We keep losing hospital and postal tenders because we have no driverless base of our own. The buyers want to bolt their racks and conveyors onto a low robot that finds its way by laser and carries 300 kg. Plan on 1,000 a year. The load's centre can sit 400 mm above the deck and 50 mm off the middle in any direction. Keep it within 900 x 650 x 330 mm and 120 kg, and let it turn on the spot inside a 1,000 mm circle. It should do 1.4 m/s, climb 5% ramps, cross 5 mm sills, stop within 1.2 m on the level and keep 25 mm under its belly. It works indoors on mopped, slightly uneven floors, for 8 hours on a 48 V battery, rolling about 60% of the time.

Existing tops have five M8 screws in a row at each end, at 0, 52.5 and 97 mm either side of the middle, with the rows 647 mm apart. Four more M8 sit on 722 x 215 mm, and 5 mm dowels at two opposite corners of 636 x 215 mm. The docks press on two contacts, 111 and 129 mm above the floor, with 150 N in all. Tenders ask for ISO 3691-4, and they score repair time: a drive motor must come out without taking the customer's top off.

Parts and labour have to stay under €8,000, or we lose on price. We're a sheet-metal and machining shop with two welders and no welding robot. Money for special tooling is tight, so every tool has to earn its place.

## Design

**1. What the floor and the load ask**

Gross mass is 400 kg, so the weight is 3.92 kN. A 5% ramp with 2% rolling resistance asks 0.07 × 3,924 = 275 N. On 150 mm wheels that is 10.3 N m each, and accelerating at 0.3 m/s² raises it to 14.8 N m. The difficult cases are grip on a mopped floor, a high load in a stop, and six wheels on a floor that isn't flat.

**2. Drive wheels in the middle**

Two driven wheels at mid-length, with castors at both ends, let the robot turn about its own centre. The bumper's corner then sweeps 872 mm. With the drive axle 281 mm ahead of the middle, the tail would reach at least 681 mm from the turning point, a circle over 1,360 mm, so that layout loses.

**3. Grip that grows with the load**

- *Sprung drive wheels* lose. A 1.5 m/s² stop needs 600 N of grip, or 1,500 N on the tyres at a friction of 0.4. Springs set for that would lift the empty robot, which weighs about 980 N.
- *Rockers* win. Each joins a drive wheel to a front castor about a pivot 120 mm ahead of the wheel. Rolling forward, the pivots take 309/429 of the weight and the tyres 136/256 of that: 38%, or 1,500 N loaded.

The rockers swing from −3.5 to +2.5 degrees between polyurethane buffers. The wheel can follow a floor 12 mm above or 8.5 mm below the line of the castors.

The rear castors sit on a beam that swings 0.6 degrees each way about a lengthwise pin, which allows 3 mm between them. The frame thus stands on three points. With a fixed rear pair, a twisted floor would put both castors' load on one.

Pivots and axle turn on 20 mm C45 pins in composite bushes. At 1.4 kN a pivot at rest, the two 10 mm bushes average 1,400/(2 × 10 × 20) = 3.5 MPa, the inner one more.

**4. A drive that fits in half the width**

A 48 V, 400 W motor gives 1.27 N m. Through a 15:1 planetary reducer at 92% that is 17.5 N m rated, against 14.8 needed, and 48 N m at peak. At 3,000 rpm the wheel turns at 200 rpm, or 1.57 m/s. Without the reducer the motor would give a twelfth of the torque needed.

The two drives lie in line across the robot, and their covers end 5 mm apart. There is no room for an adapter with a clamping hub, so the reducer mounts directly, with its sun on the motor's shaft.

Two 6005 bearings carry the wheel, and the reducer sees torque only. The spring-applied brakes give 2 × 1.5 × 15/0.075 = 600 N, or 1.5 m/s². Full speed ends in 0.82 m.

**5. Where the lasers look out**

Two 270-degree scanners in opposite corners see all round through a slot from 233 to 265 mm high. The battery and electronics fill the body below it, and a lower slot would cut through them. So the slot lies directly under the deck, which stands on four posts inside the slot's core. The price is a scan plane near 250 mm, which passes over low obstacles; lower safety scanners must close that gap.

**6. Frame for two welders**

A thousand frames a year is more than two a day for each welder. The frame is S235 plate, mostly 4.76 mm, laser-cut with tabs and pegs that locate the plates on each other. Two long walls carry the pivots, and 40 mm square tubes across them carry the deck posts. Pivot bores are reamed and posts faced after welding, because welding moves them.

**7. Deck**

The tops need threads and dowels in known places, so the deck is 30 mm 6061-T6 plate, routed in one piece. Pockets leave a 7 mm skin and take out about 12 kg; a solid deck would leave only some 8 kg of the mass limit. The deck stays solid over the slot's covers, so no pocket opens a way into the electronics.

**8. Covers and the tooling money**

Folded steel covers would need no moulds, but they would screen the aerials that sit behind the side panels. The covers are PC-ABS, 2.8 mm thick. Both sides use the same panel, turned half round, and both ends the same end cover. That saves a mould for each mirrored piece and serves the price.

**9. Touch, stop and dock**

Each bumper is a hollow EPDM section, 19 mm proud, over a ribbon switch on foam. The foam gives 9 mm after switching, so creeping at a dock is held to 0.1 m/s. Bumpers and both stop buttons drop two contactors and the brakes through a safety controller. A breach of a scanner's field first brakes by motor.

The dock meets two nickel-plated copper strips. Each is clamped to its lug through a brass bush, so the joint doesn't loosen as plastic creeps.

**10. Energy and cables**

The battery holds 48 × 24 = 1,152 Wh. I estimate 70 W for electronics and 94 W more while rolling, averaged over loaded and empty trips. Nine tenths of the charge then lasts 1,037/(70 + 0.6 × 94) = 8.2 h.

Motor cables hang in loops over the drives, long enough to lower a rocker with its cables on. Edge trims line the openings they pass.

**Making**

- Frame, rockers, rear beam: mostly laser-cut plate, welded, powder coated.
- Hubs, shafts, pins, posts, rims, caps: turned; bearing seats on shafts ground.
- Covers, trims, lenses: injection moulded. Bumpers: compression moulded. Tyres: polyurethane moulded onto grooved rims.
- Battery box, tray, camera and vent brackets: laser-cut and folded. Scanner brackets: sawn from angle and milled.
- Bought: motor parts, reducers, brakes, bearings, castors, battery, scanners, controllers, switches.

**Assembly**

1. Weld, ream, face, tap and coat the frame.
2. Build motors, hubs and rockers on the bench.
3. Raise rockers and rear axle from below and pin them.
4. Fit power units, battery and the pretested tray.
5. Fit scanners, cameras, fans and contacts.
6. Fit bumpers and covers, close the slot, bolt the deck down.

**Service:** raise the robot, take off one side's wheel cap, arch trim, side panel and front end block, undo one screw, draw the pivot pin outward and lower the rocker. The motor's cable unplugs at the driver, through the cross wall's opening, and the encoder's two at its board, under the motor's cover. Deck and top stay on.

**Check against the brief**

- Payload 300 kg: to be tested. A rear castor has about 570 N at rest against 1,470 N rated. I estimate 1,420 N in a reverse stop with the load 100 mm aft, twice the brief's offset, so little is left beyond it.
- High load: to be tested. With its centre 50 mm ahead I estimate that the nose doesn't dip until 1.8 m/s², against the brakes' 1.5. The motors can reach 2 × 48/(0.075 × 400) = 3.2, so the driver must be set to hold them to 1.5 as well. Beyond 1.8 the buffers catch it after 2.5 degrees. Sideways the safety controller holds bends to 0.6 m/s², at which I estimate the rear axle stays off its buffers.
- 1,000 a year: not shown; the two welders set the pace, so their hours a robot have to be worked out.
- Size: met, 800 x 573 x 295 mm over bumpers and end blocks, against 900 x 650 x 330.
- Turning circle: met, 872 mm against 1,000.
- Mass: about 100 kg by estimate; to be weighed.
- Speed: met, 1.57 m/s against 1.4.
- 5% ramp: met on torque, 10.3 N m a wheel against 17.5 rated; grip on a wet ramp is to be tested.
- 5 mm sill: to be tested; it asks a friction of about 0.45.
- Uneven floor: the wheels follow 12 mm up, 8.5 mm down and 3 mm across the rear castors; the buyers' floors have to be measured against that.
- Stop in 1.2 m: 0.82 m of braking, plus reaction time. To be tested wet, since it needs a friction of about 0.4, and more with the load aft.
- Belly clearance, castors apart: met, 29 mm under the rocker's eye against 25. The underside stays open at motors and castors, because a belly plate would use that clearance. Inner walls and guards should keep spray from the electrics; as they have cable openings, that is to be tested wet.
- 8 hours: missed once the robot has the low scanners that it needs. Without them it runs 8.2 h by estimate, with almost no reserve; to be tested. Two low scanners at about 4 W each cut that to 1,037/(78 + 0.6 × 94) = 7.7 h, so before release the battery must grow to at least 1.1 × 8 × 134.4/0.9 = 1,314 Wh, a tenth above the estimate; its room and mass have to be worked out.
- Tops and dock: met in position, with rows 647 mm apart, outer holes on 722 x 215, dowels on 636 x 215 and contacts at 111 and 129 mm; contact force to be tested.
- Motor out with the top on: met in layout; the reach to the motor cable's plug is to be tested.
- ISO 3691-4: missed as it stands for a person lying on the floor, who can be lower than the scan plane. Only the cameras and the bumper cover that case. Before release each end must get a safety scanner low enough to see such a person and stop the robot. The pair's room, fields and cost have to be worked out. The model doesn't have these low scanners yet, and it still has the 1,152 Wh battery. The rest is to be tested.
- €8,000 and tooling: not costed, and the low scanners and larger battery add to the parts. Eleven moulds weigh on the tight tooling money, so parts, labour and each mould must be priced before release. Shared moulds and bought castors and reducers serve it.

design.py (build123d, millimetres) builds the pieces and their assembly, and ends with product, the parts list, where each made piece names the folder of its shop programs. Its other words: bodies: what moves as one, the first standing still; joins: how the copies of a body hold; joints: a tree, each at 0 in the pose drawn; stops: copies that meet at the end of a range; couples: gears, screws, belts and cables; rolls: how it runs on the floor; cables: drawn only; order: each copy with the way it comes from, and how far; show: about six seconds of the product at work; along: threaded on before the wire is fixed; limbs: a latch, tab or flap that bends as part of its piece; carries: the load of its use; yearly: how many are made in a year; spec: the ratings, loads, sizes and flows of such a product; drives: what moves each axis; tools: tool points with their payload. Part 1 of 5:

FILE: design.py
"""Laser-navigated transport robot base for 300 kg: two driven wheels on rockers, four castors, a fixed deck."""
import functools
import math

from build123d import *

# The front is at -x. Most pieces of the two sides and of the two ends are the same, turned half round about z.

# Plan of the shell: a tight corner from the end face, a short flat, then a wide sweep into the side
HALF_L, HALF_W = 381, 266
TIGHT_R, TIGHT_ANGLE, CORNER_FLAT, WIDE_R = 45, 35, 8, 175

# Heights
BUMPER_Z0, BUMPER_Z1 = 37, 63
SKIN_Z0, CREASE_Z, SLOT_Z0, SLOT_Z1, DECK_Z = 63.5, 194, 233, 265, 295

# Covers
SKIN, RIB_T = 2.8, 1.4  # wall and ribs of the mouldings
DRAFT = 1
ROOT_R, RIB_ROOT_R, SHUT_OFF = SKIN / 2, SKIN / 4, 5  # inside corners at walls and at ribs; the lean where a mould's halves shut on each other
RIM_DRAFT = math.tan(math.radians(0.6))  # on the rims of the end covers and fascias
SEAM = 0.5
SHOULDER_IN = 6
BULGE_R = 41  # round each scanner the shoulder stands upright
SEAM_X = 282
POST_Y = 246  # outer face of the posts that carry the covers
HEAD_D, HEAD_BOSS_D, SLEEVE_D = 9, 14, 8.6  # counterbore of a cover screw, and its boss
COVER_HOLE_D = 5.2  # leaves the long covers room to grow with heat
PANEL_SCREWS = [(x, z, 253.5) for x in (-271, 271) for z in (73, 185)] + [(-230, 131, 261.5)]  # x, z, y under the head
LEG_SCREW_X, LEG_SCREW_Z, LEG_SCREW_Y = 291, 74, 248.5
STOP_X, STOP_Z, STOP_WELL_D, STOP_WELL_Y = -231, 177, 48, 235
STOP_PASS_D = 56  # the well passes through its post here
FLAP_X, FLAP_Z, FLAP_W, FLAP_H, FLAP_R, FLAP_LIP = 213, 131, 34, 48, 8, 2.5
FLAP_T, NOTCH_W, NOTCH_RISE, NOTCH_DEEP = 1.6, 22, 3.5, 2.5  # a finger notch over the flap
FLAP_HINGE, HINGE_T, HINGE_W, FLAP_STUDS, STUD_D = -14, 0.6, 3, [(-7, -19.5), (7, -19.5)], 3  # from the flap's middle
PORT_W, PORT_H, PORT_R, PORT_RISE, FLAP_BARB = FLAP_W - 2 * FLAP_LIP, 33, FLAP_R - FLAP_LIP, 5, 0.4  # the opening under the flap
PORT_Z = FLAP_Z + PORT_RISE
VENT_X, VENT_Z, VENT_COLUMNS, VENT_ROWS, VENT_PITCH_X, VENT_PITCH_Z = 143.5, 99, 11, 5, 7.1, 8.5
VENT_L, VENT_W = 7, 2.4
ARCH_Z, ARCH_R0, ARCH_R1, ARCH_PROUD, ARCH_DEEP, ARCH_CUT_R = 102, 78, 96, 5, 14, 81.5
ARCH_SCREW_R, ARCH_SCREW_ANGLE, ARCH_HEAD_Y = 88, 42.5, 268.6
ARCH_WALL, ARCH_SKIRT_T, ARCH_BOSS_W = 2.4, 2.4, 11
TONGUE_Z, TONGUE_H, TONGUE_L = 52, 15, 6  # a tongue leads each foot into the wheel well
RIVET_Y, RIVET_D, RIVET_HEAD_D, RIVET_HEAD_H = 259.5, 4, 11, 4.5  # a rivet inside each foot pins it there

# Fascia: a recess with sloping top, foot and ends
FASCIA_X, FASCIA_Z1, FASCIA_R = 304, 186, 10
RECESS, RECESS_Z = 11, (70, 97, 168, 185)
BEVEL_X, BEVEL_Y, BEVEL_ANGLE = 318, 225, 37  # where the recess's floor ends, and the way the end slope faces
BULKHEAD_X = 361
TOP_SCREW_Y, TOP_SCREW_Z, TOP_SCREW_X = 176, 177.5, 367
LOW_SCREW_Y, LOW_SCREW_Z, LOW_SCREW_X, LUG_X = 228, 82, 314, 309
LIGHT_Z, LIGHT_H, LIGHT_Y0, LIGHT_Y1, LIGHT_PROUD, LENS_FLANGE, LENS_BACK, LED_H = 152.5, 15, 90, 221, 0.6, 3, 1.6, 9
SENSOR_Z, SENSOR_W, SENSOR_H = 173, 140, 14
WINDOW_Z, WINDOW_W, WINDOW_H, PANE_T = 83.5, 108, 20, 2
CONTACT_Z, CONTACT_PITCH, BLOCK_W, BLOCK_H = 120, 18, 124, 38
BUTTONS_Y, BUTTONS_Z, BUTTON_D = (-82, -108, -134), 130, 16  # reset button, power button and the brake release's key switch
ISOLATOR_Y, ISOLATOR_Z, ISOLATOR_KNOB_D, ISOLATOR_STUDS = 108, 125, 32, [(-8, 7), (8, 7)]
FORK_Y, FORK_Z, FORK_X, FORK_T = 100, 222, 344, 2  # lugs inside the end cover's brow

# Bumper
BUMPER_OUT, BUMPER_R, BUMPER_END_X = 19, 9, 133
BUMPER_WALL, BUMPER_LIP, BUMPER_HOOK = 3, 5.5, 4  # a hollow section, whose lips clip over its carrier
SWITCH_Z, SWITCH_T, SWITCH_H, FOAM_H = 49, 4, 10, 14
SWITCH_OUT = BUMPER_OUT - BUMPER_WALL - SWITCH_T  # foam fills this depth, and gives 9 of it once the switch has closed
END_BLOCK_X0, END_BLOCK_X1, END_BLOCK_OUT, END_BLOCK_H = 96.5, 108, 20.5, 29
END_SCREW_X, END_SCREW_PITCH, END_SCREW_OUT = 120, 11, 17
END_BLOCK_WALL = 2

# Deck
DECK_HALF_L, DECK_HALF_W, DECK_TIGHT_R, DECK_WIDE_R = 371, 263, 40, 172
DECK_POST_X, DECK_POST_Y, DECK_BORE_D, DECK_BORE_DEEP, DECK_CHAMFER = 250, 130, 16, 11, 1
MODULE_HOLES = [(s * 323.5, y) for s in (-1, 1) for y in (-97, -52.5, 0, 52.5, 97)] + [(s * 361, y) for s in (-1, 1) for y in (-107.5, 107.5)]
MODULE_DOWELS, MODULE_DOWEL_D = [(s * 318, s * 107.5) for s in (-1, 1)], 5
MODULE_THREAD_DEEP, MODULE_DOWEL_DEEP = 14, 10
DECK_SKIN, POCKET_R = 7, 12
# No pocket crosses the slot covers: the deck is solid over them, and shuts the electronics bay
DECK_POCKETS = [(x, s * y, 102, width) for x in (-168, -56, 56, 168) for y, width in ((56, 102), (147, 60), (217, 60)) for s in (-1, 1)] + [(x, 0, 46, 214) for x in (-252, 252)]  # x, y, length, width
DECK_T = DECK_Z - SLOT_Z1
DECK_POSTS = [(sx * DECK_POST_X, sy * DECK_POST_Y) for sx in (-1, 1) for sy in (-1, 1)]
BOND_X, BOND_THREAD, WALL_BOND = -112, 9, (-70, 220)  # bonding screws under the deck and on the frame's wall

# Stock thicknesses
THIN, TRAY_T, SHEET, PLATE, SHELF_T, PAD_T, EYE_T, ARM_T = 1.52, 1.9, 3.04, 4.76, 6.35, 9.53, 12.7, 15.88
EDGE_BREAK = 0.3  # on the cut edges of the deck, the slot's floor, the bases, the frame's walls and the rocker arms

# Scanner slot
CORE_X, CORE_Y, CORE_CUT_X, CORE_CUT_Y, CORE_SEAM_X = 280, 184, 224, 135, 57
FLOOR_Z, FLOOR_INSET = SLOT_Z0 - THIN, 9.3
HATCH_L, HATCH_W = 444, 320
CORE_END_SCREWS, CORE_SIDE_SCREWS = [(258, -60), (258, 60)], [(-25, 171), (100, -171)]
SCANNER_X, SCANNER_Y, SCANNER_Z, SCANNER_BODY, SCANNER_COLLAR_D, SCANNER_HEAD_D, SCANNER_TOP_Z = 318, 185, 176, 60, 67, 58, 263
SCANNER_PITCH, ANGLE_LEG, ANGLE_T, ANGLE_X0, ANGLE_X1 = 24, 40, 6, 226, 338
SCANNER_SOCKETS, SOCKET_L, M12_PLUG_D, M12_PLUG_GAP, M12_PLUG_BEND, M12_PLUG_ARM = (12, 34), 10, 15, 2, 21, 32  # IEC 61076-2-101
ANGLE_SCREWS, ANGLE_DOWELS = [(234, 158), (254, 158)], [(234, 143), (264, 143)]
DOWEL_HOLE_D, DOWEL_SLIP_D, DOWEL_SLOT_L, DOWEL_WAY_D = 3.98, 4.03, 5, 10  # the ram that presses a dowel passes through the port post

# Frame
BASE_Z, BASE_X = 40, 52
BASE_TOP = BASE_Z + PLATE
CARRIER_T, CARRIER_H, CARRIER_X, SWITCH_LEAD_X, SWITCH_LEAD_D = 3, BUMPER_Z1 - BUMPER_Z0 - 2 * BUMPER_WALL, 97, 188, 6.5
BUMPER_MID = (BUMPER_Z0 + BUMPER_Z1) / 2
WALL_Y, WALL_END_X, CROSS_WALL_Z = 160, 276, 146
WALL_OUT = WALL_Y + PLATE
SPLASH_X, SPLASH_Z, CASTOR_BAY_X = 204, 130, 208
WALL_UNIT_X, WALL_UNIT_Z, WALL_UNIT_PITCH = 150, (90, 165), 100
TUBE, TUBE_WALL, TUBE_R, POST_D, POST_PILOT_D = 40, 4, 6, 30, 16
COVER_POST_X = 263
WELL_Y, HUB_WAY_W, HUB_WAY_Z = 208, 96, 86
WELL_DEEP = HALF_W - CARRIER_T - WELL_Y
FLANGE_Y = HALF_W - SKIN

# Tabs in slots, and pegs in holes, locate the frame's plates on each other for welding
TAB_W, TAB_PLAY, PEG_W, PEG_HOLE_D, PEGS_Z = 20, 0.25, 6, 7, (62, 106)
WALL_TABS_X, SHELF_TABS_X, POST_TAB_X, SMALL_TAB_W = (100, 180), (-90, 45), 273, 10

# Ways for the cables: middle, length, height, corner radius
BAY_WAY, TRAY_SIDE_WAY, AIR_WAY = ((0, 190), 110, 44, 12), ((-145, 207), 120, 26, 12), ((-172, 85), 46, 56, 12)  # in the frame's walls
MOTOR_WAY, LIGHT_WAY, TRAY_WAY = ((70, 68), 110, 44, 12), ((118, LIGHT_Z + 12), 44, 34, 8), ((-52, 95), 44, 100, 10)  # in the cross walls, the bulkheads and the tray
TRIM_T, TRIM_LEG, END_TRIM_Z, END_TRIM_L = 1, 3, 182, 40
SADDLES_X, SADDLE_Z, SADDLE_ROOM, SADDLE_SCREW_X = (84, 190), 213, (26, 24), 10

# Rockers and castors
# The frame stands on the two pivots and the rear axle's pin, so all six wheels bear on a twisted floor. At 400 kg the tyres take 1500 N, the
# front castors 1270 and the rear ones 570 each. The brakes' 1.5 m/s2 asks a friction of 0.39, and 0.51 with the load 100 aft; a 5 mm sill asks 0.45.
# With the load's centre 400 above the deck the nose stays up to 2.5 m/s2, and to 1.8 with it 50 ahead; beyond that the buffers catch it after 2.5 degrees.
# Sideways the rear axle meets a buffer after 0.6 degrees, and the tipping line then lies 170 from the middle: it takes 150 kg on the deck's edge,
# 300 kg 215 off centre, or 1.5 m/s2 with that high load 100 aside. The safety controller holds bends to 0.6 m/s2, at which the axle stays off its buffers.
PIVOT_X, PIVOT_Z, PIVOT_D, BUSH_D, BOSS_D, BOSS_L = -120, 75, 20, 23, 36, 39
ROCKER_RANGE = (-3.5, 2.5)  # the wheel follows a floor that lies 12 above or 8.5 below the line of the castors; the foot or crest of a 5% ramp takes 2.1 degrees
BUSH_FLANGE, BOSS_Y, CHEEK_Y, CHEEK_W = 1.5, 166.5, 211, 50
BUSH_CHAMFER = BUSH_FLANGE  # the mouth of each seat clears the bend under a flanged composite bush's flange
PIN_SPIGOT_D, PIN_HEAD_D, PIN_HEAD_L, END_PLAY = 16, 25, 21.5, 0.5  # the pin's shoulder and head set the end play, whatever the fork's width
PIVOT_SCREW_L, PIVOT_NUT_W, KEEPER_ARM = 70, 24, 24  # the screw goes in from outside, through the pin, into a nut that a second screw keeps on the wall
ARM_Y, ARM_EYE_R, ARM_LOW, ARM_TOP = 196, 46, 58, 110
BUFFER_ARMS, BUFFER_D, BUFFER_H, BUFFER_Y, SHELF_Z, SHELF_Y, SHELF_END = (-100, 68), 20, 10, 188, 124.8, 200, 14
CASTOR_X, CASTOR_Y = 281, 115
CASTOR_H, CASTOR_WHEEL_D, CASTOR_TRAIL, CASTOR_WAY_D = 100, 75, 25, 140
CASTOR_PLATE, CASTOR_HOLES = (76, 92, 4), [(sx * 28, sy * 37) for sx in (-1, 1) for sy in (-1, 1)]

# Rear axle: a beam that swings about a lengthwise pin, under a roof that keeps its castors' spray from the electrics
REAR_CASTOR_X, REAR_CASTOR_Y = 284, 150
BEAM_L, BEAM_W, SWING_Z, EYE_R, EYE_W, AXLE_SCREW_L = 80, 396, 78, 24, 120, 100
SWING_RANGE, SWING_BUFFER_Y = (-0.6, 0.6), 130  # one castor rises 3 over the other before the beam meets a buffer
AXLE_X0 = REAR_CASTOR_X - BEAM_L / 2 - BUSH_FLANGE - END_PLAY / 2  # the inner faces of the two plates that carry the pin
AXLE_X1 = REAR_CASTOR_X + BEAM_L / 2 + BUSH_FLANGE + END_PLAY + 2
BRIDGE_W, BRIDGE_FOOT_W, BRIDGE_LOW, BRIDGE_FEET_Y, BRIDGE_TABS_Y = 408, 176, 84, (-50, 50), (-100, 100)
ROOF_Z, ROOF_Y, GUARD_X, GUARD_Y, GUARD_PEGS_Y = 121, 212, 209.5, 136, (178, 202)
ROOF_TOP = ROOF_Z + PLATE
LEDGE_Z, LEDGE_PEGS_Y, COVER_ROOM = 93, (-60, 60), 16  # roof and ledge keep so far inside the shell's plan

# Wheel
WHEEL_D, TREAD_W, TREAD_T, WHEEL_Y, WHEEL_TURN = 150, 40, 8, 214, -5
AXLE_Z = WHEEL_D / 2
CAP_D, CAP_FLAT_D, CAP_T, CAP_RIM, CAP_BLEND, CAP_SCREW_R, CAP_SCREW_Z = 140, 104, 14.5, 2, 12, 61, 4.5
RIM_W, RIM_WEB, RIM_PILOT_D, RIM_PILOT_H, HUB_SCREW_R = 40.5, 33, 92, 2, 23
RIM_GROOVES, RIM_GROOVE_W, RIM_GROOVE_DEEP = (9, 27), 4, 1  # key the tyre to the primed rim against side loads
ANCHORS, ANCHOR_D, ANCHOR_DEEP = 12, 6, 3  # key it against turning: 2.1 MPa of shear at the drive's peak, should the bond fail

# Hub, measured outward from the rocker's outer face
HUB_BEARING = (25, 47, 12, 32)  # 6005: bore, outside, width, shoulder of the inner ring
SPACER_L, CIRCLIP_Z, CIRCLIP_GROOVE_D, CIRCLIP_GROOVE_W = 8, 32, 49.5, 1.85  # DIN 472 47 x 1.75
SEAL_D, SEAL_Z, HUB_L, HUB_FLANGE_Z, HUB_FLANGE_T = 30, 35, 42, 43, 8
PILOT_D, SERVO_PCD, HOUSING_SCREW_R, HOUSING_FLANGE_T = 50, 70, 37, 8  # size 60 servo flange
SHAFT_D, KEY_W, KEY_TOP = 14, 5, 9.3  # DIN 6885
SEAT_GRIP, HOUSING_GRIP = 0.01, 0.02  # bearing seats: m5 on shafts, N7 in aluminium

# Reducer and motor, measured inward from the motor's flange
RATIO, REDUCER_L, REDUCER_D, REDUCER_FLANGE_T = 15, 64, 60, 6  # a gear head for direct mounting: no adapter or clamping hub, its first sun sits on the motor's shaft
MOTOR_Y = ARM_Y - ARM_T - REDUCER_L
MOTOR_D, MOTOR_L, MOTOR_WALL, MOTOR_SCREW_R, GLAND_Z = 88, 57, 14, 39.5, 47
STATOR_D, STATOR_BORE, STATOR_Z, STACK_L, ROTOR_BORE = 70, 51, 20.5, 18, 40
FRONT_BEARING, REAR_BEARING = (15, 32, 9, 20.4), (12, 28, 8, 17.1)  # 6002, 6001
WAVE_D, WAVE_BORE, WAVE_T, WAVE_H, SHIM_T = 31.6, 26.4, 0.4, 1.6, 0.3  # wave washer as fitted, 3 high when free
SHIELD_T, SHIELD_RIM, SHIELD_PILOT = 8, 6.5, 3
BRAKE_D, BRAKE_L, BRAKE_SCREW_R, BRAKE_BORE = 56, 27, 24, 10
BRAKE_Z = MOTOR_L + SHIELD_T
ENCODER_SPACER_L, ENCODER_GAP = 7, 4  # from the magnet to the board: the sensor's dies lie 3.2 and 3.7 from the magnet, in 47 and 37 mT of their 30 to 50
ENCODER_Z, ENCODER_SIZE, ENCODER_SCREWS, BOARD_T = BRAKE_Z + BRAKE_L + ENCODER_SPACER_L, (52, 26), [(-22, 0), (22, 0)], 1.6
GH_MIDDLE, GH_PROUD = 2.4, 3  # side-entry JST GH: its wires' height over the board, and how far a mated plug passes the board's edge
GH_Z, GH_Y, BRAKE_LEAD_Y = ENCODER_Z + BOARD_T + GH_MIDDLE, ENCODER_SIZE[1] / 2 + GH_PROUD, -24
SHAFT_END = ENCODER_Z - ENCODER_GAP
MOTOR_KEYS = [(-10, 5, 16, 3, SHAFT_D), (BRAKE_Z + 6, 3, 10, 1.8, BRAKE_BORE)]  # middle, width, length, depth, shaft; DIN 6885
COVER_L, COVER_WALL, COVER_BORE, COVER_FLANGE_T = 50, 2, 62.2, 3
HOOD_W, HOOD_H, GROMMET_X, GROMMET_D = 36, 36, 8.5, 12  # inside the hood the wires have 17 mm to gather from their plugs into the grommets

# Battery and electrics
BATTERY_X, BATTERY_L, BATTERY_W, BATTERY_H, BOX_LIP = 133, 148, 276, 172, 20
BOX_ENDS, BOX_FLARE, BOX_FLARE_ANGLE = (106, 82), 16, 30  # the front and rear wall flare at these heights, and catch a pack that comes 8 aside
BOX_SCREWS = [(sx * 55, sy * 80) for sx in (-1, 1) for sy in (-1, 1)]
RETAINER_SCREWS = [(sx * 25, sy * 151) for sx in (-1, 1) for sy in (-1, 1)]
BOX_TOP = THIN + BATTERY_H
TRAY_X, TRAY_L, TRAY_Z, TRAY_SIDE, TRAY_SCREWS_X, TRAY_SCREW_Z = -142, 168, 150, 32, (-216, -68), 174
TRAY_Y = WALL_Y - 2  # its clinch nuts stand 2 proud and bear on the walls; its sides spring to take up the weldment's error
FOOT_T, STANDOFF_L = 3, 8
TRAY_TOP = TRAY_Z + TRAY_T
DRIVER_AT, DRIVER_HOLES = (-135, -65), [(sx * 42, sy * 76) for sx in (-1, 1) for sy in (-1, 1)]
CONTACTORS_AT, CHARGE_CONTACTOR_AT, CONTACTOR_HOLES = [(-179, 51), (-179, 118)], (292, -50), [(0, -26), (0, 26)]
IMU_AT, IMU_HOLES = (-95, 70), [(0, -24), (0, 24)]
PRECHARGE_AT, PRECHARGE_HOLES = (-140, 51), [(0, -19), (0, 19)]
RELEASE_AT, RELEASE_HOLES = (-107, 124), [(-41, 0), (41, 0)]
FUSE_Z, FUSE_SIZE, FUSE_HOLES = 166, (52, 30), [(-33, 0), (33, 0)]  # through the rear bulkhead: its lid is behind the fascia
COMPUTER_AT, COMPUTER_HOLES = (-142, -98), [(sx * 60, sy * 47) for sx in (-1, 1) for sy in (-1, 1)]
SAFETY_AT, SAFETY_HOLES = (-142, -10), [(-73, 0), (73, 0)]
WALL_UNIT_HOLES = [(-WALL_UNIT_PITCH / 2, 0), (WALL_UNIT_PITCH / 2, 0)]
POWER_BOARD_AT, POWER_BOARD_SIZE = (-115, 113), (100, 70)
LIGHT_BOARD_AT, LIGHT_BOARD_SIZE = (-115, 48), (100, 52)
VENT_BRACKET_Y, VENT_BRACKET_W, VENT_FOOT_Y, VENT_SCREWS_X, FAN_SIZE, FAN_T, FAN_PITCH, GUARD_T = 259, 80, 240, (-32, -12), 40, 20, 32, 1.5
FAN_SHIFT, PIN_WAY_D = 14, 28  # the fan stands aside from the way by which the rocker's pin is drawn
GASKET_W, GASKET_T = 5, FLANGE_Y - VENT_BRACKET_Y  # foam 6 thick, as the side panel squeezes it by 30%
CAMERA, CAMERA_FRONT_X, CAMERA_PITCH, CAMERA_EAR_Y = (124, 29, 26), 364.5, 95, 78
LOW_CAMERA, LOW_CAMERA_PITCH, LOW_BRACKET_W, LOW_BRACKET_SCREWS = (90, 25, 25), 45, 56, [(320, -14), (320, 14)]
BLOCK_T, BLOCK_SCREW_Y, CONTACT_L, CONTACT_W, CONTACT_SUNK, CONTACT_SCREW_Y, CONTACT_SINK_D = 10, 56, 96, 12, 2, 34, 8.96
CONTACT_BUSH_D, CONTACT_FLANGE_D, CONTACT_FLANGE_T, BUSH_PLAY, LUG_T, LOCK_WASHER_T = 8, 11, 1.5, 0.1, 0.8, 0.9
ISOLATOR_PITCH, ANTENNA_AT = 48, (150, 170)

UP = (Align.CENTER, Align.CENTER, Align.MIN)
DOWN = (Align.CENTER, Align.CENTER, Align.MAX)


def polar(r, angle, about=(0, 0)):
    return about[0] + r * math.cos(math.radians(angle)), about[1] + r * math.sin(math.radians(angle))


def corner(inset=0, half_l=HALF_L, half_w=HALF_W, tight=TIGHT_R, wide=WIDE_R):
    """Start, middle and end of the tight arc, then of the wide arc, at the corner +x +y."""
    step = polar(CORNER_FLAT, TIGHT_ANGLE + 90, polar(tight - wide, TIGHT_ANGLE))
    first = (half_l - tight, half_w - wide - step[1])
    second = (first[0] + step[0], half_w - wide)
    return [polar(tight - inset, a, first) for a in (0, TIGHT_ANGLE / 2, TIGHT_ANGLE)] + [polar(wide - inset, a, second) for a in (TIGHT_ANGLE, TIGHT_ANGLE / 2 + 45, 90)]


def plan(inset=0, *sizes):
    """The shell's outline seen from above, drawn in by inset."""
    corners = [[(sx * x, sy * y) for x, y in corner(inset, *sizes)][::sx * sy] for sx, sy in ((1, 1), (-1, 1), (-1, -1), (1, -1))]
    with BuildSketch() as sketch:
        with BuildLine():
            for p, following in zip(corners, corners[1:] + corners[:1]):
                ThreePointArc(*p[:3])
                Line(p[2], p[3])
                ThreePointArc(*p[3:])
                Line(p[5], following[0])
        make_face()
    return sketch.sketch


@functools.cache
def envelope(*rows):
    """A solid of the shell's plan through rows of (z, inset)."""
    return Solid.make_loft([plan(inset).face().outer_wire().moved(Location((0, 0, z))) for z, inset in rows], ruled=True)


def hull(wall=0):
    """All that lies behind the white covers' faces, or behind their walls."""
    return envelope((SKIN_Z0 - 40, wall), (CREASE_Z, wall), (2 * SLOT_Z0 - CREASE_Z, wall + 2 * SHOULDER_IN))


def band(outer, inner, z0, z1):
    """A wall that follows the shell's plan between two insets."""
    with BuildPart() as ring:
        with BuildSketch(Plane.XY.offset(z0)):
            add(plan(outer))
            add(plan(inner), mode=Mode.SUBTRACT)
        extrude(amount=z1 - z0)
    return ring.part


def box(x0, x1, y0, y1, z0, z1):
    return Solid.make_box(abs(x1 - x0), abs(y1 - y0), abs(z1 - z0), Plane((min(x0, x1), min(y0, y1), min(z0, z1))))


def peg(at, way, d, length, grow=0):
    """A round bar from a point; it widens by grow degrees a side."""
    plane = Plane(at, z_dir=way)
    return Solid.make_cone(d / 2, d / 2 + length * math.tan(math.radians(grow)), length, plane) if grow else Solid.make_cylinder(d / 2, length, plane)


def side_plane(y):
    """Sketch plane on the near side: x to the right, z up, its normal outward."""
    return Plane.XZ.offset(y)


def end_plane(x):
    """Sketch plane on the end at +x: y to the right, z up, its normal outward."""
    return Plane.YZ.offset(x)


def arch(r, foot):
    """An upright arch about the wheel."""
    with BuildSketch() as sketch:
        with BuildLine():
            Polyline((-r, ARCH_Z), (-r, foot), (r, foot), (r, ARCH_Z))
            ThreePointArc((r, ARCH_Z), (0, ARCH_Z + r), (-r, ARCH_Z))
        make_face()
    return sketch.sketch


def ring(r, count, start=0):
    return [polar(r, start + 360 * k / count) for k in range(count)]


def about(centre, points):
    return [(centre[0] + x, centre[1] + y) for x, y in points]


def holes(points, d):
    """Round holes in the sketch that is being drawn."""
    with Locations(*points):
        Circle(d / 2, mode=Mode.SUBTRACT)


def slots(points, length, width):
    """Slots for tabs of this section, in the sketch that is being drawn."""
    with Locations(*points):
        Rectangle(length + TAB_PLAY, width + TAB_PLAY, mode=Mode.SUBTRACT)


def cable_way(opening, side=1):
    """The outline of an opening for cables or air."""
    (x, y), length, height, r = opening
    with BuildSketch() as outline:
        with Locations((side * x, y)):
            RectangleRounded(length, height, r)
    return outline.sketch


def folded(points, t):
    """Section of a sheet whose middle follows the points, with an inner bend radius of t."""
    corners = [Vector(p) for p in points]
    normals = [Vector(a.Y - b.Y, b.X - a.X).normalized() for a, b in zip(corners, corners[1:])]
    mitres = [normals[0], *((m + n) / (1 + m.dot(n)) for m, n in zip(normals, normals[1:])), normals[-1]]
    left, right = ([p + m * (s * t / 2) for p, m in zip(corners, mitres)] for s in (1, -1))
    with BuildSketch() as section:
        with BuildLine():
            Polyline(*left, *right[::-1], close=True)
        make_face()
        for k in range(1, len(points) - 1):
            inner, outer = (left[k], right[k]) if normals[k - 1].cross(normals[k]).Z > 0 else (right[k], left[k])
            fillet(section.vertices().sort_by_distance(outer)[0], 2 * t)
            fillet(section.vertices().sort_by_distance(inner)[0], t)
    return section.sketch


def half_section(outside, inside=None):
    """Half section of a turned piece from its outside and its bore, each a list of (diameter, z) with z rising."""
    points = outside + (inside or [(0, outside[0][1]), (0, outside[-1][1])])[::-1]
    with BuildSketch(Plane.XZ) as section:
        with BuildLine():
            Polyline(*[(d / 2, z) for d, z in points], close=True)
        make_face()
    return section.sketch


def land(d, z0, z1, first=0.0, last=0.0):
    """A length of one diameter for such a list; first and last chamfer its ends (negative in a bore)."""
    return ([(d - 2 * first, z0)] if first else []) + [(d, z0 + abs(first)), (d, z1 - abs(last))] + ([(d - 2 * last, z1)] if last else [])


ARCH_SCREWS = [polar(ARCH_SCREW_R, 90 + s * ARCH_SCREW_ANGLE, (0, ARCH_Z)) for s in (-1, 1)]


# ---------------------------------------------------------------- Covers

def roots(core, skin):
    """The edges along which the last feature that was cut from a mould's core leaves the skin behind the wall."""
    return [edge for edge in core.edges(Select.NEW) if skin.shell().distance_to(edge.position_at(0.5)) < 0.01]


def finger_notch(wall=0):
    """The hollow that runs under the flap's top edge, or the wall behind it."""
    with BuildPart() as notch:
        with BuildSketch(side_plane(HALF_W - NOTCH_DEEP - wall)):
            with Locations((FLAP_X, FLAP_Z + FLAP_H / 2 - FLAP_LIP)):
                SlotOverall(NOTCH_W + 2 * wall, 2 * (FLAP_LIP + NOTCH_RISE + wall))
        extrude(amount=2 * NOTCH_DEEP, taper=-3 * DRAFT)
    return notch.part


def stop_well(wall=0):
    """The hollow in which the stop button stands, or the wall behind it."""
    with BuildPart() as well:
        add(peg((STOP_X, wall - STOP_WELL_Y, STOP_Z), (0, -1, 0), STOP_WELL_D - 2 + 2 * wall, 40, 2 * DRAFT))
        fillet(well.edges().group_by(Axis.Y)[-1], ROOT_R + wall)
    return well.part


@functools.cache
def side_panel_face():
    """The side panel's show face as a solid: the hull with the stop button's well, the finger notch and the counterbores."""
    with BuildPart() as face:
        add(hull())
        add(finger_notch(), mode=Mode.SUBTRACT)
        add(stop_well(), mode=Mode.SUBTRACT)
        for x, z, y in PANEL_SCREWS:
            add(peg((x, -y, z), (0, -1, 0), HEAD_D, 12, DRAFT), mode=Mode.SUBTRACT)
    return face.part


def make_side_panel():
    with BuildPart() as behind:
        add(hull(SKIN))
        add(finger_notch(SKIN - 1), mode=Mode.SUBTRACT)
        add(stop_well(SKIN), mode=Mode.SUBTRACT)
        fillet(roots(behind, hull(SKIN)), ROOT_R)
        for x, z, y in PANEL_SCREWS:  # bosses that reach the posts
            add(peg((x, 2.5 - y, z), (0, -1, 0), HEAD_BOSS_D, 16, DRAFT), mode=Mode.SUBTRACT)
            fillet(roots(behind, hull(SKIN)), ROOT_R)
            add(peg((x, -POST_Y, z), (0, -1, 0), SLEEVE_D, y - POST_Y, DRAFT), mode=Mode.SUBTRACT)
        with BuildSketch(side_plane(HALF_W - 16)):  # stiffening rib
            with Locations((0, SLOT_Z0 - 12)):
                Rectangle(2 * COVER_POST_X, RIB_T)
        extrude(amount=14, taper=-DRAFT, mode=Mode.SUBTRACT)
        fillet(roots(behind, hull(SKIN)), RIB_ROOT_R)
        with BuildSketch(side_plane(POST_Y)):  # ribs that pass a blow on the stop button to its post
            with Locations((STOP_X, STOP_Z)):
                with PolarLocations(STOP_PASS_D / 2 + 1, 4, 45):
                    Rectangle(12, RIB_T)
        extrude(amount=HALF_W - POST_Y - 2, taper=-DRAFT / 2, mode=Mode.SUBTRACT)
    with BuildPart() as panel:
        add(side_panel_face())
        add(box(-SEAM_X + SEAM / 2, SEAM_X - SEAM / 2, -300, -200, SKIN_Z0, SLOT_Z0), mode=Mode.INTERSECT)
        add(behind.part, mode=Mode.SUBTRACT)
        with BuildSketch(side_plane(200)):
            add(arch(ARCH_CUT_R, 0))
            with Locations(*ARCH_SCREWS):
                Circle(2.3)
            with Locations((STOP_X, STOP_Z)):
                Circle(22.3 / 2)  # IEC 60947-5-1 panel hole
            with Locations((FLAP_X, PORT_Z)):
                RectangleRounded(PORT_W, PORT_H, PORT_R)
            with Locations(*about((FLAP_X, FLAP_Z), FLAP_STUDS)):
                Circle(STUD_D / 2)
            for s in (-1, 1):
                with Locations((s * VENT_X, VENT_Z)):
                    with GridLocations(VENT_PITCH_X, VENT_PITCH_Z, VENT_COLUMNS, VENT_ROWS):
                        SlotOverall(VENT_L, VENT_W, rotation=-45 * s)
        extrude(amount=100, mode=Mode.SUBTRACT)
        for x, z, y in PANEL_SCREWS:
            add(peg((x, -y, z), (0, 1, 0), COVER_HOLE_D, y - POST_Y, DRAFT), mode=Mode.SUBTRACT)
    return panel.part


def fascia_zone(gap):
    """The room that the fascia takes in the end cover, grown by gap."""
    with BuildPart() as zone:
        with BuildSketch(Plane.XZ):
            Polygon((FASCIA_X - gap, 0), (400, 0), (400, FASCIA_Z1 + gap + RIM_DRAFT * (400 - HALF_L)), (FASCIA_X - gap, FASCIA_Z1 + gap - RIM_DRAFT * (HALF_L - FASCIA_X)), align=None)
            fillet([v for v in vertices() if v.X < FASCIA_X + 1 and v.Y > CREASE_Z / 2], FASCIA_R + gap)
        extrude(amount=300, both=True)
    return zone.part


def end_cover_zone():
    """The room between the end cover's rims."""
    x0 = SEAM_X + SEAM / 2
    with BuildPart() as zone:
        with BuildSketch(Plane.XZ):
            Polygon((x0, SKIN_Z0 + RIM_DRAFT * (FASCIA_X - x0)), (400, SKIN_Z0 - RIM_DRAFT * (400 - FASCIA_X)), (400, SLOT_Z0 + RIM_DRAFT * (400 - SCANNER_X)), (x0, SLOT_Z0 - RIM_DRAFT * (SCANNER_X - x0)), align=None)
        extrude(amount=300, both=True)
    return zone.part


def leg_pockets():
    """Counterbores and holes of the screws in the end cover's legs."""
    return [peg((LEG_SCREW_X, s * LEG_SCREW_Y, LEG_SCREW_Z), (0, s, 0), HEAD_D, 12, DRAFT).fuse(peg((LEG_SCREW_X, s * (POST_Y - 1), LEG_SCREW_Z), (0, s, 0), 4.5, 6)) for s in (-1, 1)]


def end_hull(wall=0):
    """The hull with the bulge round the scanner."""
    with BuildPart() as body:
        add(hull(wall))
        add(peg((SCANNER_X, -SCANNER_Y, CREASE_Z), (0, 0, 1), 2 * (BULGE_R - wall), 2 * (SLOT_Z0 - CREASE_Z)))
    return body.part


def make_end_cover():
    with BuildPart() as behind:
        add(end_hull(SKIN))
        for s in (-1, 1):
            with BuildSketch(end_plane(LEG_SCREW_X - 6.5)):  # pad behind the leg's screw
                with Locations((s * (POST_Y + 8.1), LEG_SCREW_Z)):
                    Rectangle(16, 12)
            extrude(amount=20, taper=-0.5, mode=Mode.SUBTRACT)
            with BuildSketch(end_plane(FORK_X - 7)):  # forked lug that lies on the bulkhead
                with Locations((s * FORK_Y, FORK_Z + FORK_T / 2 + 0.1)):
                    with GridLocations(11, 0, 2, 1):
                        Rectangle(6, FORK_T)
            extrude(amount=HALF_L - FORK_X + 3, taper=-0.5, mode=Mode.SUBTRACT)
            with BuildSketch(end_plane(FORK_X + 4)):  # web between its prongs
                with Locations((s * FORK_Y, FORK_Z + FORK_T / 2 + 0.1)):
                    Rectangle(8, FORK_T - 0.4)
            extrude(amount=HALF_L - FORK_X - 8, taper=-0.5, mode=Mode.SUBTRACT)
    with BuildPart() as cover:
        add(end_hull())
        add(end_cover_zone(), mode=Mode.INTERSECT)
        add(behind.part, mode=Mode.SUBTRACT)
        add(fascia_zone(SEAM / 2), mode=Mode.SUBTRACT)
        add(leg_pockets(), mode=Mode.SUBTRACT)
    return cover.part


@functools.cache
def fascia_body(wall=0):
    """All that lies behind the fascia's face, or behind its wall."""
    foot, low, high, top = RECESS_Z
    dip = wall * math.tan(math.atan2(RECESS, low - foot) / 2)
    rise = wall * math.tan(math.atan2(RECESS, top - high) / 2)
    start = polar(-wall, BEVEL_ANGLE, (BEVEL_X, BEVEL_Y))
    near, far = polar(-20, BEVEL_ANGLE + 90, start), polar(60, BEVEL_ANGLE + 90, start)
    with BuildPart() as ends:
        with BuildSketch(Plane.XY):
            Polygon(near, far, (200, far[1]), (200, -far[1]), (far[0], -far[1]), (near[0], -near[1]), align=None)
        extrude(amount=250)
        add(envelope((SKIN_Z0 - 30, wall), (FASCIA_Z1 + 30, wall)), mode=Mode.INTERSECT)
    with BuildPart() as body:
        add(envelope((SKIN_Z0 - 30, wall), (foot - dip, wall), (low - dip, RECESS + wall), (high + rise, RECESS + wall), (top + rise, wall), (FASCIA_Z1 + 30, wall)))
        add(ends.part)
    return body.part


FASCIA_SCREWS = [(TOP_SCREW_X, s * TOP_SCREW_Y, TOP_SCREW_Z, BULKHEAD_X) for s in (-1, 1)] + [(LOW_SCREW_X, s * LOW_SCREW_Y, LOW_SCREW_Z, LUG_X) for s in (-1, 1)]  # x under the head, y, z, x of the seat
FLOOR_X = HALF_L - RECESS


def light_slot(grow=0, side=1, longer=(0, 0)):
    """A light bar's outline, seen along x; longer moves its inner and outer end."""
    y0, y1 = LIGHT_Y0 - grow - longer[0], LIGHT_Y1 + grow + longer[1]
    with BuildSketch() as sketch:
        with Locations((side * (y0 + y1) / 2, LIGHT_Z)):
            RectangleRounded(y1 - y0, LIGHT_H + 2 * grow, 4 + grow)
    return sketch.sketch


@functools.cache
def fascia_face(front):
    """A fascia's show face as a solid, with its counterbores and shallow recesses."""
    with BuildPart() as face:
        add(fascia_body())
        for x, y, z, _ in FASCIA_SCREWS:
            add(peg((x, y, z), (1, 0, 0), HEAD_D, 30, DRAFT), mode=Mode.SUBTRACT)
        with BuildSketch(end_plane(FLOOR_X - 0.6)):  # the strip that joins the light bars
            with Locations((0, LIGHT_Z)):
                Rectangle(2 * LIGHT_Y0 + 10, LIGHT_H - 1)
        extrude(amount=2, mode=Mode.SUBTRACT)
        if front:
            with BuildSketch(end_plane(FLOOR_X - SKIN)):
                with Locations((0, SENSOR_Z)):
                    RectangleRounded(SENSOR_W, SENSOR_H, 4)
            extrude(amount=16, taper=-DRAFT, mode=Mode.SUBTRACT)
    return face.part


def fascia(front):
    with BuildPart() as behind:
        add(fascia_body(SKIN))
        for x, y, z, seat in FASCIA_SCREWS:  # bosses
            add(peg((x - 2.5, y, z), (1, 0, 0), HEAD_BOSS_D - 1, 30, DRAFT), mode=Mode.SUBTRACT)
            add(peg((seat, y, z), (1, 0, 0), SLEEVE_D, x - seat, DRAFT), mode=Mode.SUBTRACT)
        if front:
            with BuildSketch(end_plane(FLOOR_X - SKIN)):  # wall round the camera's recess
                with Locations((0, SENSOR_Z)):
                    RectangleRounded(SENSOR_W + 5, SENSOR_H + 5, 6.5)
            extrude(amount=16, taper=-DRAFT, mode=Mode.SUBTRACT)
    with BuildPart() as panel:
        add(fascia_face(front))
        add(fascia_zone(-SEAM / 2), mode=Mode.INTERSECT)
        add(box(0, 400, -300, 300, 0, SKIN_Z0), mode=Mode.SUBTRACT)
        add(behind.part, mode=Mode.SUBTRACT)
        with BuildSketch(end_plane(FASCIA_X)):
            add(light_slot(0.2, 1))
            add(light_slot(0.2, -1))
            if front:
                with Locations((0, WINDOW_Z)):
                    RectangleRounded(WINDOW_W, WINDOW_H, 9)
            else:  # charging contacts, buttons, isolator
                with Locations((0, CONTACT_Z)):
                    RectangleRounded(BLOCK_W + 1, BLOCK_H + 1, 5.5)
                with Locations(*[(y, BUTTONS_Z) for y in BUTTONS_Y]):
                    Circle(BUTTON_D / 2 + 0.1)
                with Locations((ISOLATOR_Y, ISOLATOR_Z)):
                    Circle(ISOLATOR_KNOB_D / 2 + 1)
        extrude(amount=100, mode=Mode.SUBTRACT)
        for x, y, z, seat in FASCIA_SCREWS:
            add(peg((x, y, z), (-1, 0, 0), COVER_HOLE_D, x - seat, DRAFT), mode=Mode.SUBTRACT)
    return panel.part


def make_front_fascia():
    return fascia(True)


def make_rear_fascia():
    return fascia(False)


def light_bar(grow, outer, inner, lean=3):
    """What lies within a light bar's outline between two insets; it narrows outward by lean degrees."""
    with BuildPart() as bar:
        with BuildSketch(end_plane(BUMPER_END_X)):
            with Locations((inner - HALF_W, LIGHT_Z)):
                Trapezoid(LIGHT_H + 2 * grow - 0.1, inner - outer, 90 - lean, rotation=90, align=(Align.CENTER, Align.MIN))
        sweep(path=rim_path(inner, BUMPER_END_X))
        for x in (FASCIA_X, 400):  # draft on its ends
            with BuildSketch(end_plane(x)):
                add(light_slot(grow, 1, (0.02 * (FLOOR_X - x), 0.02 * (BEVEL_X - x))))
        loft(ruled=True, mode=Mode.INTERSECT)
    return bar.part


def make_light_lens():
    with BuildPart() as lens:
        add(light_bar(LENS_FLANGE, RECESS + SKIN, RECESS + SKIN + LENS_BACK))
        add(box(0, 400, LIGHT_Y1 + 0.5, 300, 0, 300), mode=Mode.SUBTRACT)
        add(light_bar(0, RECESS - LIGHT_PROUD, RECESS + SKIN))
        add(light_bar((LED_H + 1.4 - LIGHT_H) / 2, RECESS + 2, RECESS + 6), mode=Mode.SUBTRACT)  # channel for the LED strip
    return lens.part


def make_window():
    with BuildPart() as pane:
        with BuildSketch():
            RectangleRounded(WINDOW_W + 8, WINDOW_H + 6.5, 8)
        extrude(amount=PANE_T)
    return pane.part


def make_sensor_mask():
    with BuildPart() as mask:
        with BuildSketch():
            RectangleRounded(SENSOR_W + 5, SENSOR_H + 5, 5)
            with GridLocations(65, 0, 2, 1):
                SlotOverall(48, SENSOR_H - 2, mode=Mode.SUBTRACT)
        extrude(amount=PANE_T)
    return mask.part


def arch_skirt(depth):
    """The skirt's outside, from its edge in the wheel well outward."""
    with BuildPart() as skirt:
        with BuildSketch(side_plane(HALF_W + ARCH_PROUD - ARCH_DEEP)):
            add(arch(ARCH_R0 + ARCH_SKIRT_T, BUMPER_Z0 + 0.2))
        extrude(amount=depth, taper=-DRAFT)
    return skirt.part


@functools.cache
def arch_trim_face():
    """The arch trim as a solid, before it is cored out."""
    top = HALF_W + ARCH_PROUD
    with BuildPart() as trim:
        with BuildSketch(side_plane(HALF_W)):
            add(arch(ARCH_R1, BUMPER_Z0))
        extrude(amount=ARCH_PROUD, taper=DRAFT)
        chamfer(trim.edges().group_by(Axis.Y)[0], 1)
        add(arch_skirt(ARCH_DEEP - ARCH_PROUD))
        with BuildSketch(side_plane(top - ARCH_DEEP)):
            add(arch(ARCH_R0, 0))
        extrude(amount=ARCH_DEEP + 1, taper=-DRAFT, mode=Mode.SUBTRACT)
        for x, z in ARCH_SCREWS:
            add(peg((x, -ARCH_HEAD_Y, z), (0, -1, 0), HEAD_D - 0.5, 4, DRAFT), mode=Mode.SUBTRACT)
    return trim.part


def arch_trim_hollow():
    """The channel behind the face, between the skirt and the rim; the screws' bosses grow out of the rim."""
    with BuildPart() as hollow:
        with BuildSketch(side_plane(HALF_W)):
            add(arch(ARCH_R1 - ARCH_WALL, BUMPER_Z0 + ARCH_WALL))
        extrude(amount=ARCH_PROUD - ARCH_WALL)
        add(arch_skirt(ARCH_DEEP), mode=Mode.SUBTRACT)
        fillet(hollow.edges().group_by(Axis.Y)[1].group_by(Axis.Z)[0], ARCH_WALL)
        fillet(hollow.edges().group_by(Axis.Y)[0], ARCH_WALL / 2)
        with BuildSketch(side_plane(HALF_W)):
            for s in (-1, 1):
                angle = 90 + s * ARCH_SCREW_ANGLE
                SlotCenterPoint(polar(ARCH_R1, angle, (0, ARCH_Z)), polar(ARCH_SCREW_R, angle, (0, ARCH_Z)), ARCH_BOSS_W)
        extrude(amount=ARCH_PROUD, mode=Mode.SUBTRACT)
        fillet([edge for edge in hollow.edges(Select.NEW) if edge.center().Y < -HALF_W - 0.1], ARCH_WALL / 5)
    return hollow.part


def rivet_fork():
    """The room for the rivets in both feet; it opens toward the tongues' tips."""
    with BuildPart() as room:
        with BuildSketch(Plane.YZ) as fork:
            with Locations((-RIVET_Y - RIVET_D / 2 - 0.5, TONGUE_Z)):
                Trapezoid(RIVET_D + 2, ARCH_DEEP, 90 - 3 * DRAFT, rotation=90, align=(Align.CENTER, Align.MAX))
            fillet(fork.vertices().group_by(Axis.X)[0], RIVET_D / 2)
        extrude(amount=ARCH_R1, both=True)
    return room.part


def make_arch_trim():
    with BuildPart() as trim:
        add(arch_trim_face())
        add(arch_trim_hollow(), mode=Mode.SUBTRACT)
        for x, z in ARCH_SCREWS:
            add(peg((x, -HALF_W, z), (0, -1, 0), 4.5, ARCH_PROUD), mode=Mode.SUBTRACT)
        with BuildSketch(side_plane(HALF_W + ARCH_PROUD - ARCH_DEEP)):
            with Locations(*[(s * (ARCH_R0 + ARCH_SKIRT_T / 2), TONGUE_Z) for s in (-1, 1)]):
                Rectangle(ARCH_SKIRT_T, TONGUE_H)
        extrude(amount=-TONGUE_L, taper=DRAFT)
        fillet(trim.edges().group_by(Axis.Y)[-1].filter_by(Axis.X), 3)
        add(rivet_fork(), mode=Mode.SUBTRACT)
    return trim.part


def rim_path(inset, x0):
    """The way round the end at +x, from x0 on the near side to x0 on the far side."""
    far = corner(inset)
    near = [(x, -y) for x, y in far][::-1]
    with BuildLine() as path:
        Line((x0, near[0][1]), near[0])
        for p in (near, far):
            ThreePointArc(*p[:3])
            Line(p[2], p[3])
            ThreePointArc(*p[3:])
        Line(near[5], far[0])
        Line(far[5], (x0, far[5][1]))
    return Wire(path.edges())


def bumper_band(near, far, z, height):
    """A strip along the bumper, between two distances from its carrier."""
    with BuildPart() as strip:
        add(band(-far, -near, z - height / 2, z + height / 2))
        add(box(BUMPER_END_X + SEAM, 500, -400, 400, 0, 100), mode=Mode.INTERSECT)
    return strip.part


def bumper_section(wall=0):
    """The bumper's outline from the carrier's face outward, or its chamber's."""
    with BuildSketch() as section:
        with Locations((-HALF_W, BUMPER_MID)):
            Rectangle(BUMPER_OUT - wall, BUMPER_Z1 - BUMPER_Z0 - 2 * wall, align=(Align.MAX, Align.CENTER))
        fillet(section.vertices().group_by(Axis.X)[0].sort_by(Axis.Y)[1], BUMPER_R - wall)
        fillet(section.vertices().group_by(Axis.X)[0].sort_by(Axis.Y)[0], BUMPER_R - 2 - wall)
    return section.sketch


def make_bumper():
    """A safety edge: a rubber skin round a chamber."""
    with BuildPart() as bumper:
        with BuildSketch(end_plane(BUMPER_END_X + SEAM)):
            add(bumper_section())
            add(bumper_section(BUMPER_WALL), mode=Mode.SUBTRACT)
            with Locations((-HALF_W, BUMPER_Z0), (-HALF_W, BUMPER_Z1 - BUMPER_WALL)):  # lips under and over the carrier
                Rectangle(BUMPER_LIP, BUMPER_WALL, align=(Align.MIN, Align.MIN))
            with Locations((CARRIER_T - HALF_W, BUMPER_Z1 - BUMPER_WALL)):  # hook behind it
                Rectangle(BUMPER_LIP - CARRIER_T, BUMPER_HOOK, align=(Align.MIN, Align.MAX))
        sweep(path=rim_path(0, BUMPER_END_X + SEAM))
    return bumper.part

def end_block_body(wall=0):
    """The end block as a solid, or its hollow: x along the robot, z outward."""
    slope = math.hypot(1, (END_BLOCK_X1 - END_BLOCK_X0) / (END_BLOCK_OUT - ARCH_PROUD))
    lean = END_BLOCK_OUT * math.tan(math.radians(DRAFT))
    with BuildPart() as body:
        with BuildSketch(Plane.YZ) as section:
            Trapezoid(END_BLOCK_H - 2 * wall, END_BLOCK_OUT - wall, 90 - DRAFT, align=(Align.CENTER, Align.MIN))
            fillet(section.vertices().group_by(Axis.Y)[-1], 6 - wall)
        extrude(amount=BUMPER_END_X)
        with BuildSketch(Plane.XZ):
            Polygon((END_BLOCK_X0 + wall * slope, 0), (BUMPER_END_X - wall, 0), (BUMPER_END_X - wall - lean, END_BLOCK_OUT), (END_BLOCK_X1 + wall * slope, END_BLOCK_OUT), (END_BLOCK_X0 + 0.2 + wall * slope, ARCH_PROUD), align=None)
        extrude(amount=END_BLOCK_H, both=True, mode=Mode.INTERSECT)
        if wall:  # the end walls run into the roof and the sides with a radius
            fillet([edge for edge in body.edges() if edge.center().Z > 0.1 and edge.bounding_box().size.X < END_BLOCK_X1 - END_BLOCK_X0], wall / 2)
        for s in (-1, 1):
            at = (END_SCREW_X, s * END_SCREW_PITCH / 2)
            if wall:
                add(peg((*at, END_SCREW_OUT - 2), (0, 0, 1), 9.4, 6, DRAFT), mode=Mode.SUBTRACT)
                fillet(body.edges(Select.NEW), wall / 4)
                add(peg((*at, 0), (0, 0, 1), 6.6, END_BLOCK_OUT, DRAFT / 2), mode=Mode.SUBTRACT)
                fillet(body.edges(Select.NEW).group_by(Axis.Z)[-1], wall / 2)
            else:
                add(peg((*at, END_SCREW_OUT), (0, 0, 1), 6.2, 6, DRAFT), mode=Mode.SUBTRACT)
    return body.part


def make_end_block():
    with BuildPart() as block:
        add(end_block_body())
        add(end_block_body(END_BLOCK_WALL), mode=Mode.SUBTRACT)
        for s in (-1, 1):
            add(peg((END_SCREW_X, s * END_SCREW_PITCH / 2, END_SCREW_OUT), (0, 0, -1), 3.4, END_SCREW_OUT, DRAFT / 2), mode=Mode.SUBTRACT)
    return block.part


def flap_lid():
    with BuildPart() as lid:
        with BuildSketch():
            RectangleRounded(FLAP_W, FLAP_H, FLAP_R)
        extrude(amount=FLAP_T)
        chamfer(lid.edges().group_by(Axis.Z)[-1], 0.6)
    return lid.part


def flap_stud():
    with BuildPart() as stud:
        revolve(half_section([(STUD_D - 1, -SKIN - 2.5), (STUD_D + 1.2, -SKIN - 0.5), (STUD_D + 1.2, -SKIN)] + land(STUD_D, -SKIN, 0)), Axis.Z)
    return stud.part


def make_port_flap():
    """Two studs hold its foot on the panel; the rest folds down about a living hinge."""
    with BuildPart() as flap:
        add(flap_lid())
        with BuildSketch(Plane.YZ):  # hinge
            with Locations((FLAP_HINGE, 0)):
                Trapezoid(HINGE_W, FLAP_T - HINGE_T, 70, align=(Align.CENTER, Align.MIN))
        extrude(amount=FLAP_W, both=True, mode=Mode.SUBTRACT)
        with BuildSketch():  # collar
            with Locations((0, PORT_RISE)):
                RectangleRounded(PORT_W, PORT_H, PORT_R)
        extrude(amount=-SKIN - 1.6, taper=3 * DRAFT)
        with BuildSketch(Plane.XZ.offset(-PORT_RISE)):  # two short barbs, sloped both ways
            for s in (-1, 1):
                Polygon(*[(s * x, z) for x, z in ((PORT_W / 2 - 1, 0.4 - SKIN), (PORT_W / 2 - 1, -SKIN - 1.6), (PORT_W / 2 - 0.3, -SKIN - 1.6), (PORT_W / 2 + FLAP_BARB, -SKIN - 0.5), (PORT_W / 2 - 0.3, 0.4 - SKIN))][::s], align=None)
        extrude(amount=-6)
        with BuildSketch():
            with Locations((0, PORT_RISE)):
                RectangleRounded(PORT_W - 3, PORT_H - 3, PORT_R - 1.5)
        extrude(amount=-SKIN - 2, taper=-DRAFT / 2, mode=Mode.SUBTRACT)
        with Locations(*FLAP_STUDS):
            add(flap_stud())
    return flap.part


def deck_plan(inset=0):
    return plan(inset, DECK_HALF_L, DECK_HALF_W, DECK_TIGHT_R, DECK_WIDE_R)


def make_deck():
    with BuildPart() as deck:
        extrude(deck_plan(), amount=DECK_T)
        chamfer(deck.edges().group_by(Axis.Z)[-1], DECK_CHAMFER)
        with BuildSketch():
            for x, y, length, width in DECK_POCKETS:
                with Locations((x, y)):
                    RectangleRounded(length, width, POCKET_R)
        extrude(amount=DECK_T - DECK_SKIN, mode=Mode.SUBTRACT)
        with Locations(*[(x, y, DECK_T) for x, y in DECK_POSTS]):
            CounterBoreHole(4.5, DECK_BORE_D / 2, DECK_BORE_DEEP)
        with Locations(*[(x, y, DECK_T) for x, y in MODULE_HOLES]):
            Hole(4, MODULE_THREAD_DEEP)
        with Locations(*[(x, y, DECK_T) for x, y in MODULE_DOWELS]):
            Hole(MODULE_DOWEL_D / 2, MODULE_DOWEL_DEEP)
        add(peg((BOND_X, 0, 0), (0, 0, 1), 4, BOND_THREAD), mode=Mode.SUBTRACT)
    return deck.part


def make_slot_floor():
    with BuildPart() as floor:
        with BuildSketch():
            add(plan(FLOOR_INSET))
            RectangleRounded(HATCH_L, HATCH_W, 20, mode=Mode.SUBTRACT)
            holes(DECK_POSTS, POST_D + 11)
            for s in (-1, 1):
                with Locations((s * (SCANNER_X + 20), -s * (SCANNER_Y + 20))):
                    SlotCenterToCenter(math.hypot(40, 40), SCANNER_COLLAR_D + 2, rotation=-45, mode=Mode.SUBTRACT)
                holes([(s * x, s * y) for x, y in CORE_END_SCREWS], 4.5)
                holes([(s * x, s * y) for x, y in CORE_SIDE_SCREWS], 5.4)  # for M4 clinch nuts
        extrude(amount=THIN)
    return floor.part


def make_slot_cover():
    x, y, half = CORE_X - THIN / 2, CORE_Y - THIN / 2, THIN / 2
    tabs = [((CORE_X, 0), 0, 150, 30)] + [((tx, math.copysign(CORE_Y, ty)), math.copysign(90, ty), 30, 22) for tx, ty in CORE_SIDE_SCREWS]  # root, way out, width, length
    with BuildPart() as cover:
        extrude(folded([(CORE_SEAM_X + SEAM / 2, -y), (CORE_CUT_X, -y), (x, -CORE_CUT_Y), (x, CORE_CUT_Y), (CORE_CUT_X, y), (SEAM / 2 - CORE_SEAM_X, y)], THIN), amount=SLOT_Z1 - SLOT_Z0 - SEAM, dir=(0, 0, 1))
        for root, angle, width, length in tabs:  # feet with their reliefs
            place = Location((*root, 0), (0, 0, angle))
            add(place * box(-5, 5, -width / 2 - 2, width / 2 + 2, 0, 4.5), mode=Mode.SUBTRACT)
            with BuildSketch(Plane(place * Location(Plane.XZ))):
                add(folded([(-length, half), (-half, half), (-half, 4.5)], THIN))
            extrude(amount=width / 2, both=True)
        with BuildSketch():
            with Locations(*CORE_END_SCREWS, *CORE_SIDE_SCREWS):
                Circle(2.4)
        extrude(amount=THIN, mode=Mode.SUBTRACT)
    return cover.part


# ---------------------------------------------------------------- Frame: welded steel

def base_outline():
    """Half of the frame's floor, for the end at +x."""
    with BuildSketch() as half:
        add(plan(CARRIER_T))
        with Locations((BASE_X, 0)):
            Rectangle(500, 600, align=(Align.MIN, Align.CENTER), mode=Mode.INTERSECT)
        for s in (-1, 1):
            with Locations((0, s * (WELL_Y + 50))):
                Rectangle(2 * (ARCH_CUT_R + THIN), 100, mode=Mode.SUBTRACT)
            with Locations((END_SCREW_X, s * HALF_W)):  # room for the end block's screws
                RectangleRounded(14, 18, 3, mode=Mode.SUBTRACT)
    return half.sketch


def base_slots():
    """Slots for the walls, the cover posts, the fascia's lugs and the bulkhead."""
    for s in (-1, 1):
        slots([(x, s * (WALL_Y + PLATE / 2)) for x in WALL_TABS_X], TAB_W, PLATE)
        slots([(POST_TAB_X, s * (POST_Y - PLATE / 2))], SMALL_TAB_W, PLATE)
        slots([(LUG_X - PLATE / 2, s * LOW_SCREW_Y)], PLATE, SMALL_TAB_W)
    slots([(BULKHEAD_X - PLATE / 2, 0)], PLATE, TAB_W)


def foot_tabs(points, width=TAB_W):
    """Tabs that reach down through the base from points on a plate's lower edge."""
    with Locations(*points):
        Rectangle(width, PLATE, align=(Align.CENTER, Align.MAX))


def vent_feet(side):
    return [(VENT_X - side * x, side * VENT_FOOT_Y) for x in VENT_SCREWS_X]


BRIDGE_X = AXLE_X0 - PLATE / 2, AXLE_X1 + PLATE / 2


def make_rear_base():
    with BuildPart() as plate:
        with BuildSketch():
            add(base_outline())
            holes([(REAR_CASTOR_X, s * REAR_CASTOR_Y) for s in (-1, 1)], CASTOR_WAY_D)
            with Locations(((AXLE_X0 + AXLE_X1) / 2, 0)):  # the beam comes up through here
                Rectangle(AXLE_X1 - AXLE_X0, 2 * REAR_CASTOR_Y, mode=Mode.SUBTRACT)
            holes(about((BATTERY_X, 0), BOX_SCREWS) + vent_feet(-1) + vent_feet(1), 4)
            base_slots()
            slots([(x, y) for x in BRIDGE_X for y in BRIDGE_FEET_Y], PLATE, TAB_W)
            holes([(GUARD_X + SHEET / 2, s * y) for s in (-1, 1) for y in GUARD_PEGS_Y], PEG_HOLE_D)
        extrude(amount=PLATE)
    return plate.part


def make_front_base():
    units = about(DRIVER_AT, DRIVER_HOLES) + about(IMU_AT, IMU_HOLES) + about(PRECHARGE_AT, PRECHARGE_HOLES) + about(RELEASE_AT, RELEASE_HOLES) + [p for at in CONTACTORS_AT for p in about(at, CONTACTOR_HOLES)]
    opening = [(0, WALL_OUT), (CASTOR_BAY_X, WALL_OUT), (CASTOR_BAY_X, 26), (355, 26), (355, 150), (325, CHEEK_Y), (0, CHEEK_Y)]  # the rocker and its castor pass with 2 to spare on each side
    with BuildPart() as plate:
        with BuildSketch() as sketch:
            add(base_outline())
            for s in (-1, 1):
                Polygon(*[(x, s * y) for x, y in opening][::s], align=None, mode=Mode.SUBTRACT)
            fillet([v for v in sketch.vertices() if 200 < v.X < 356 and abs(v.Y) < CHEEK_Y + 1], 10)
            holes([(-x, -y) for x, y in units] + vent_feet(-1) + LOW_BRACKET_SCREWS, 4)
            base_slots()
            slots([(-PIVOT_X, s * (CHEEK_Y + PAD_T / 2)) for s in (-1, 1)], TAB_W, PAD_T)
        extrude(amount=PLATE)
    return plate.part
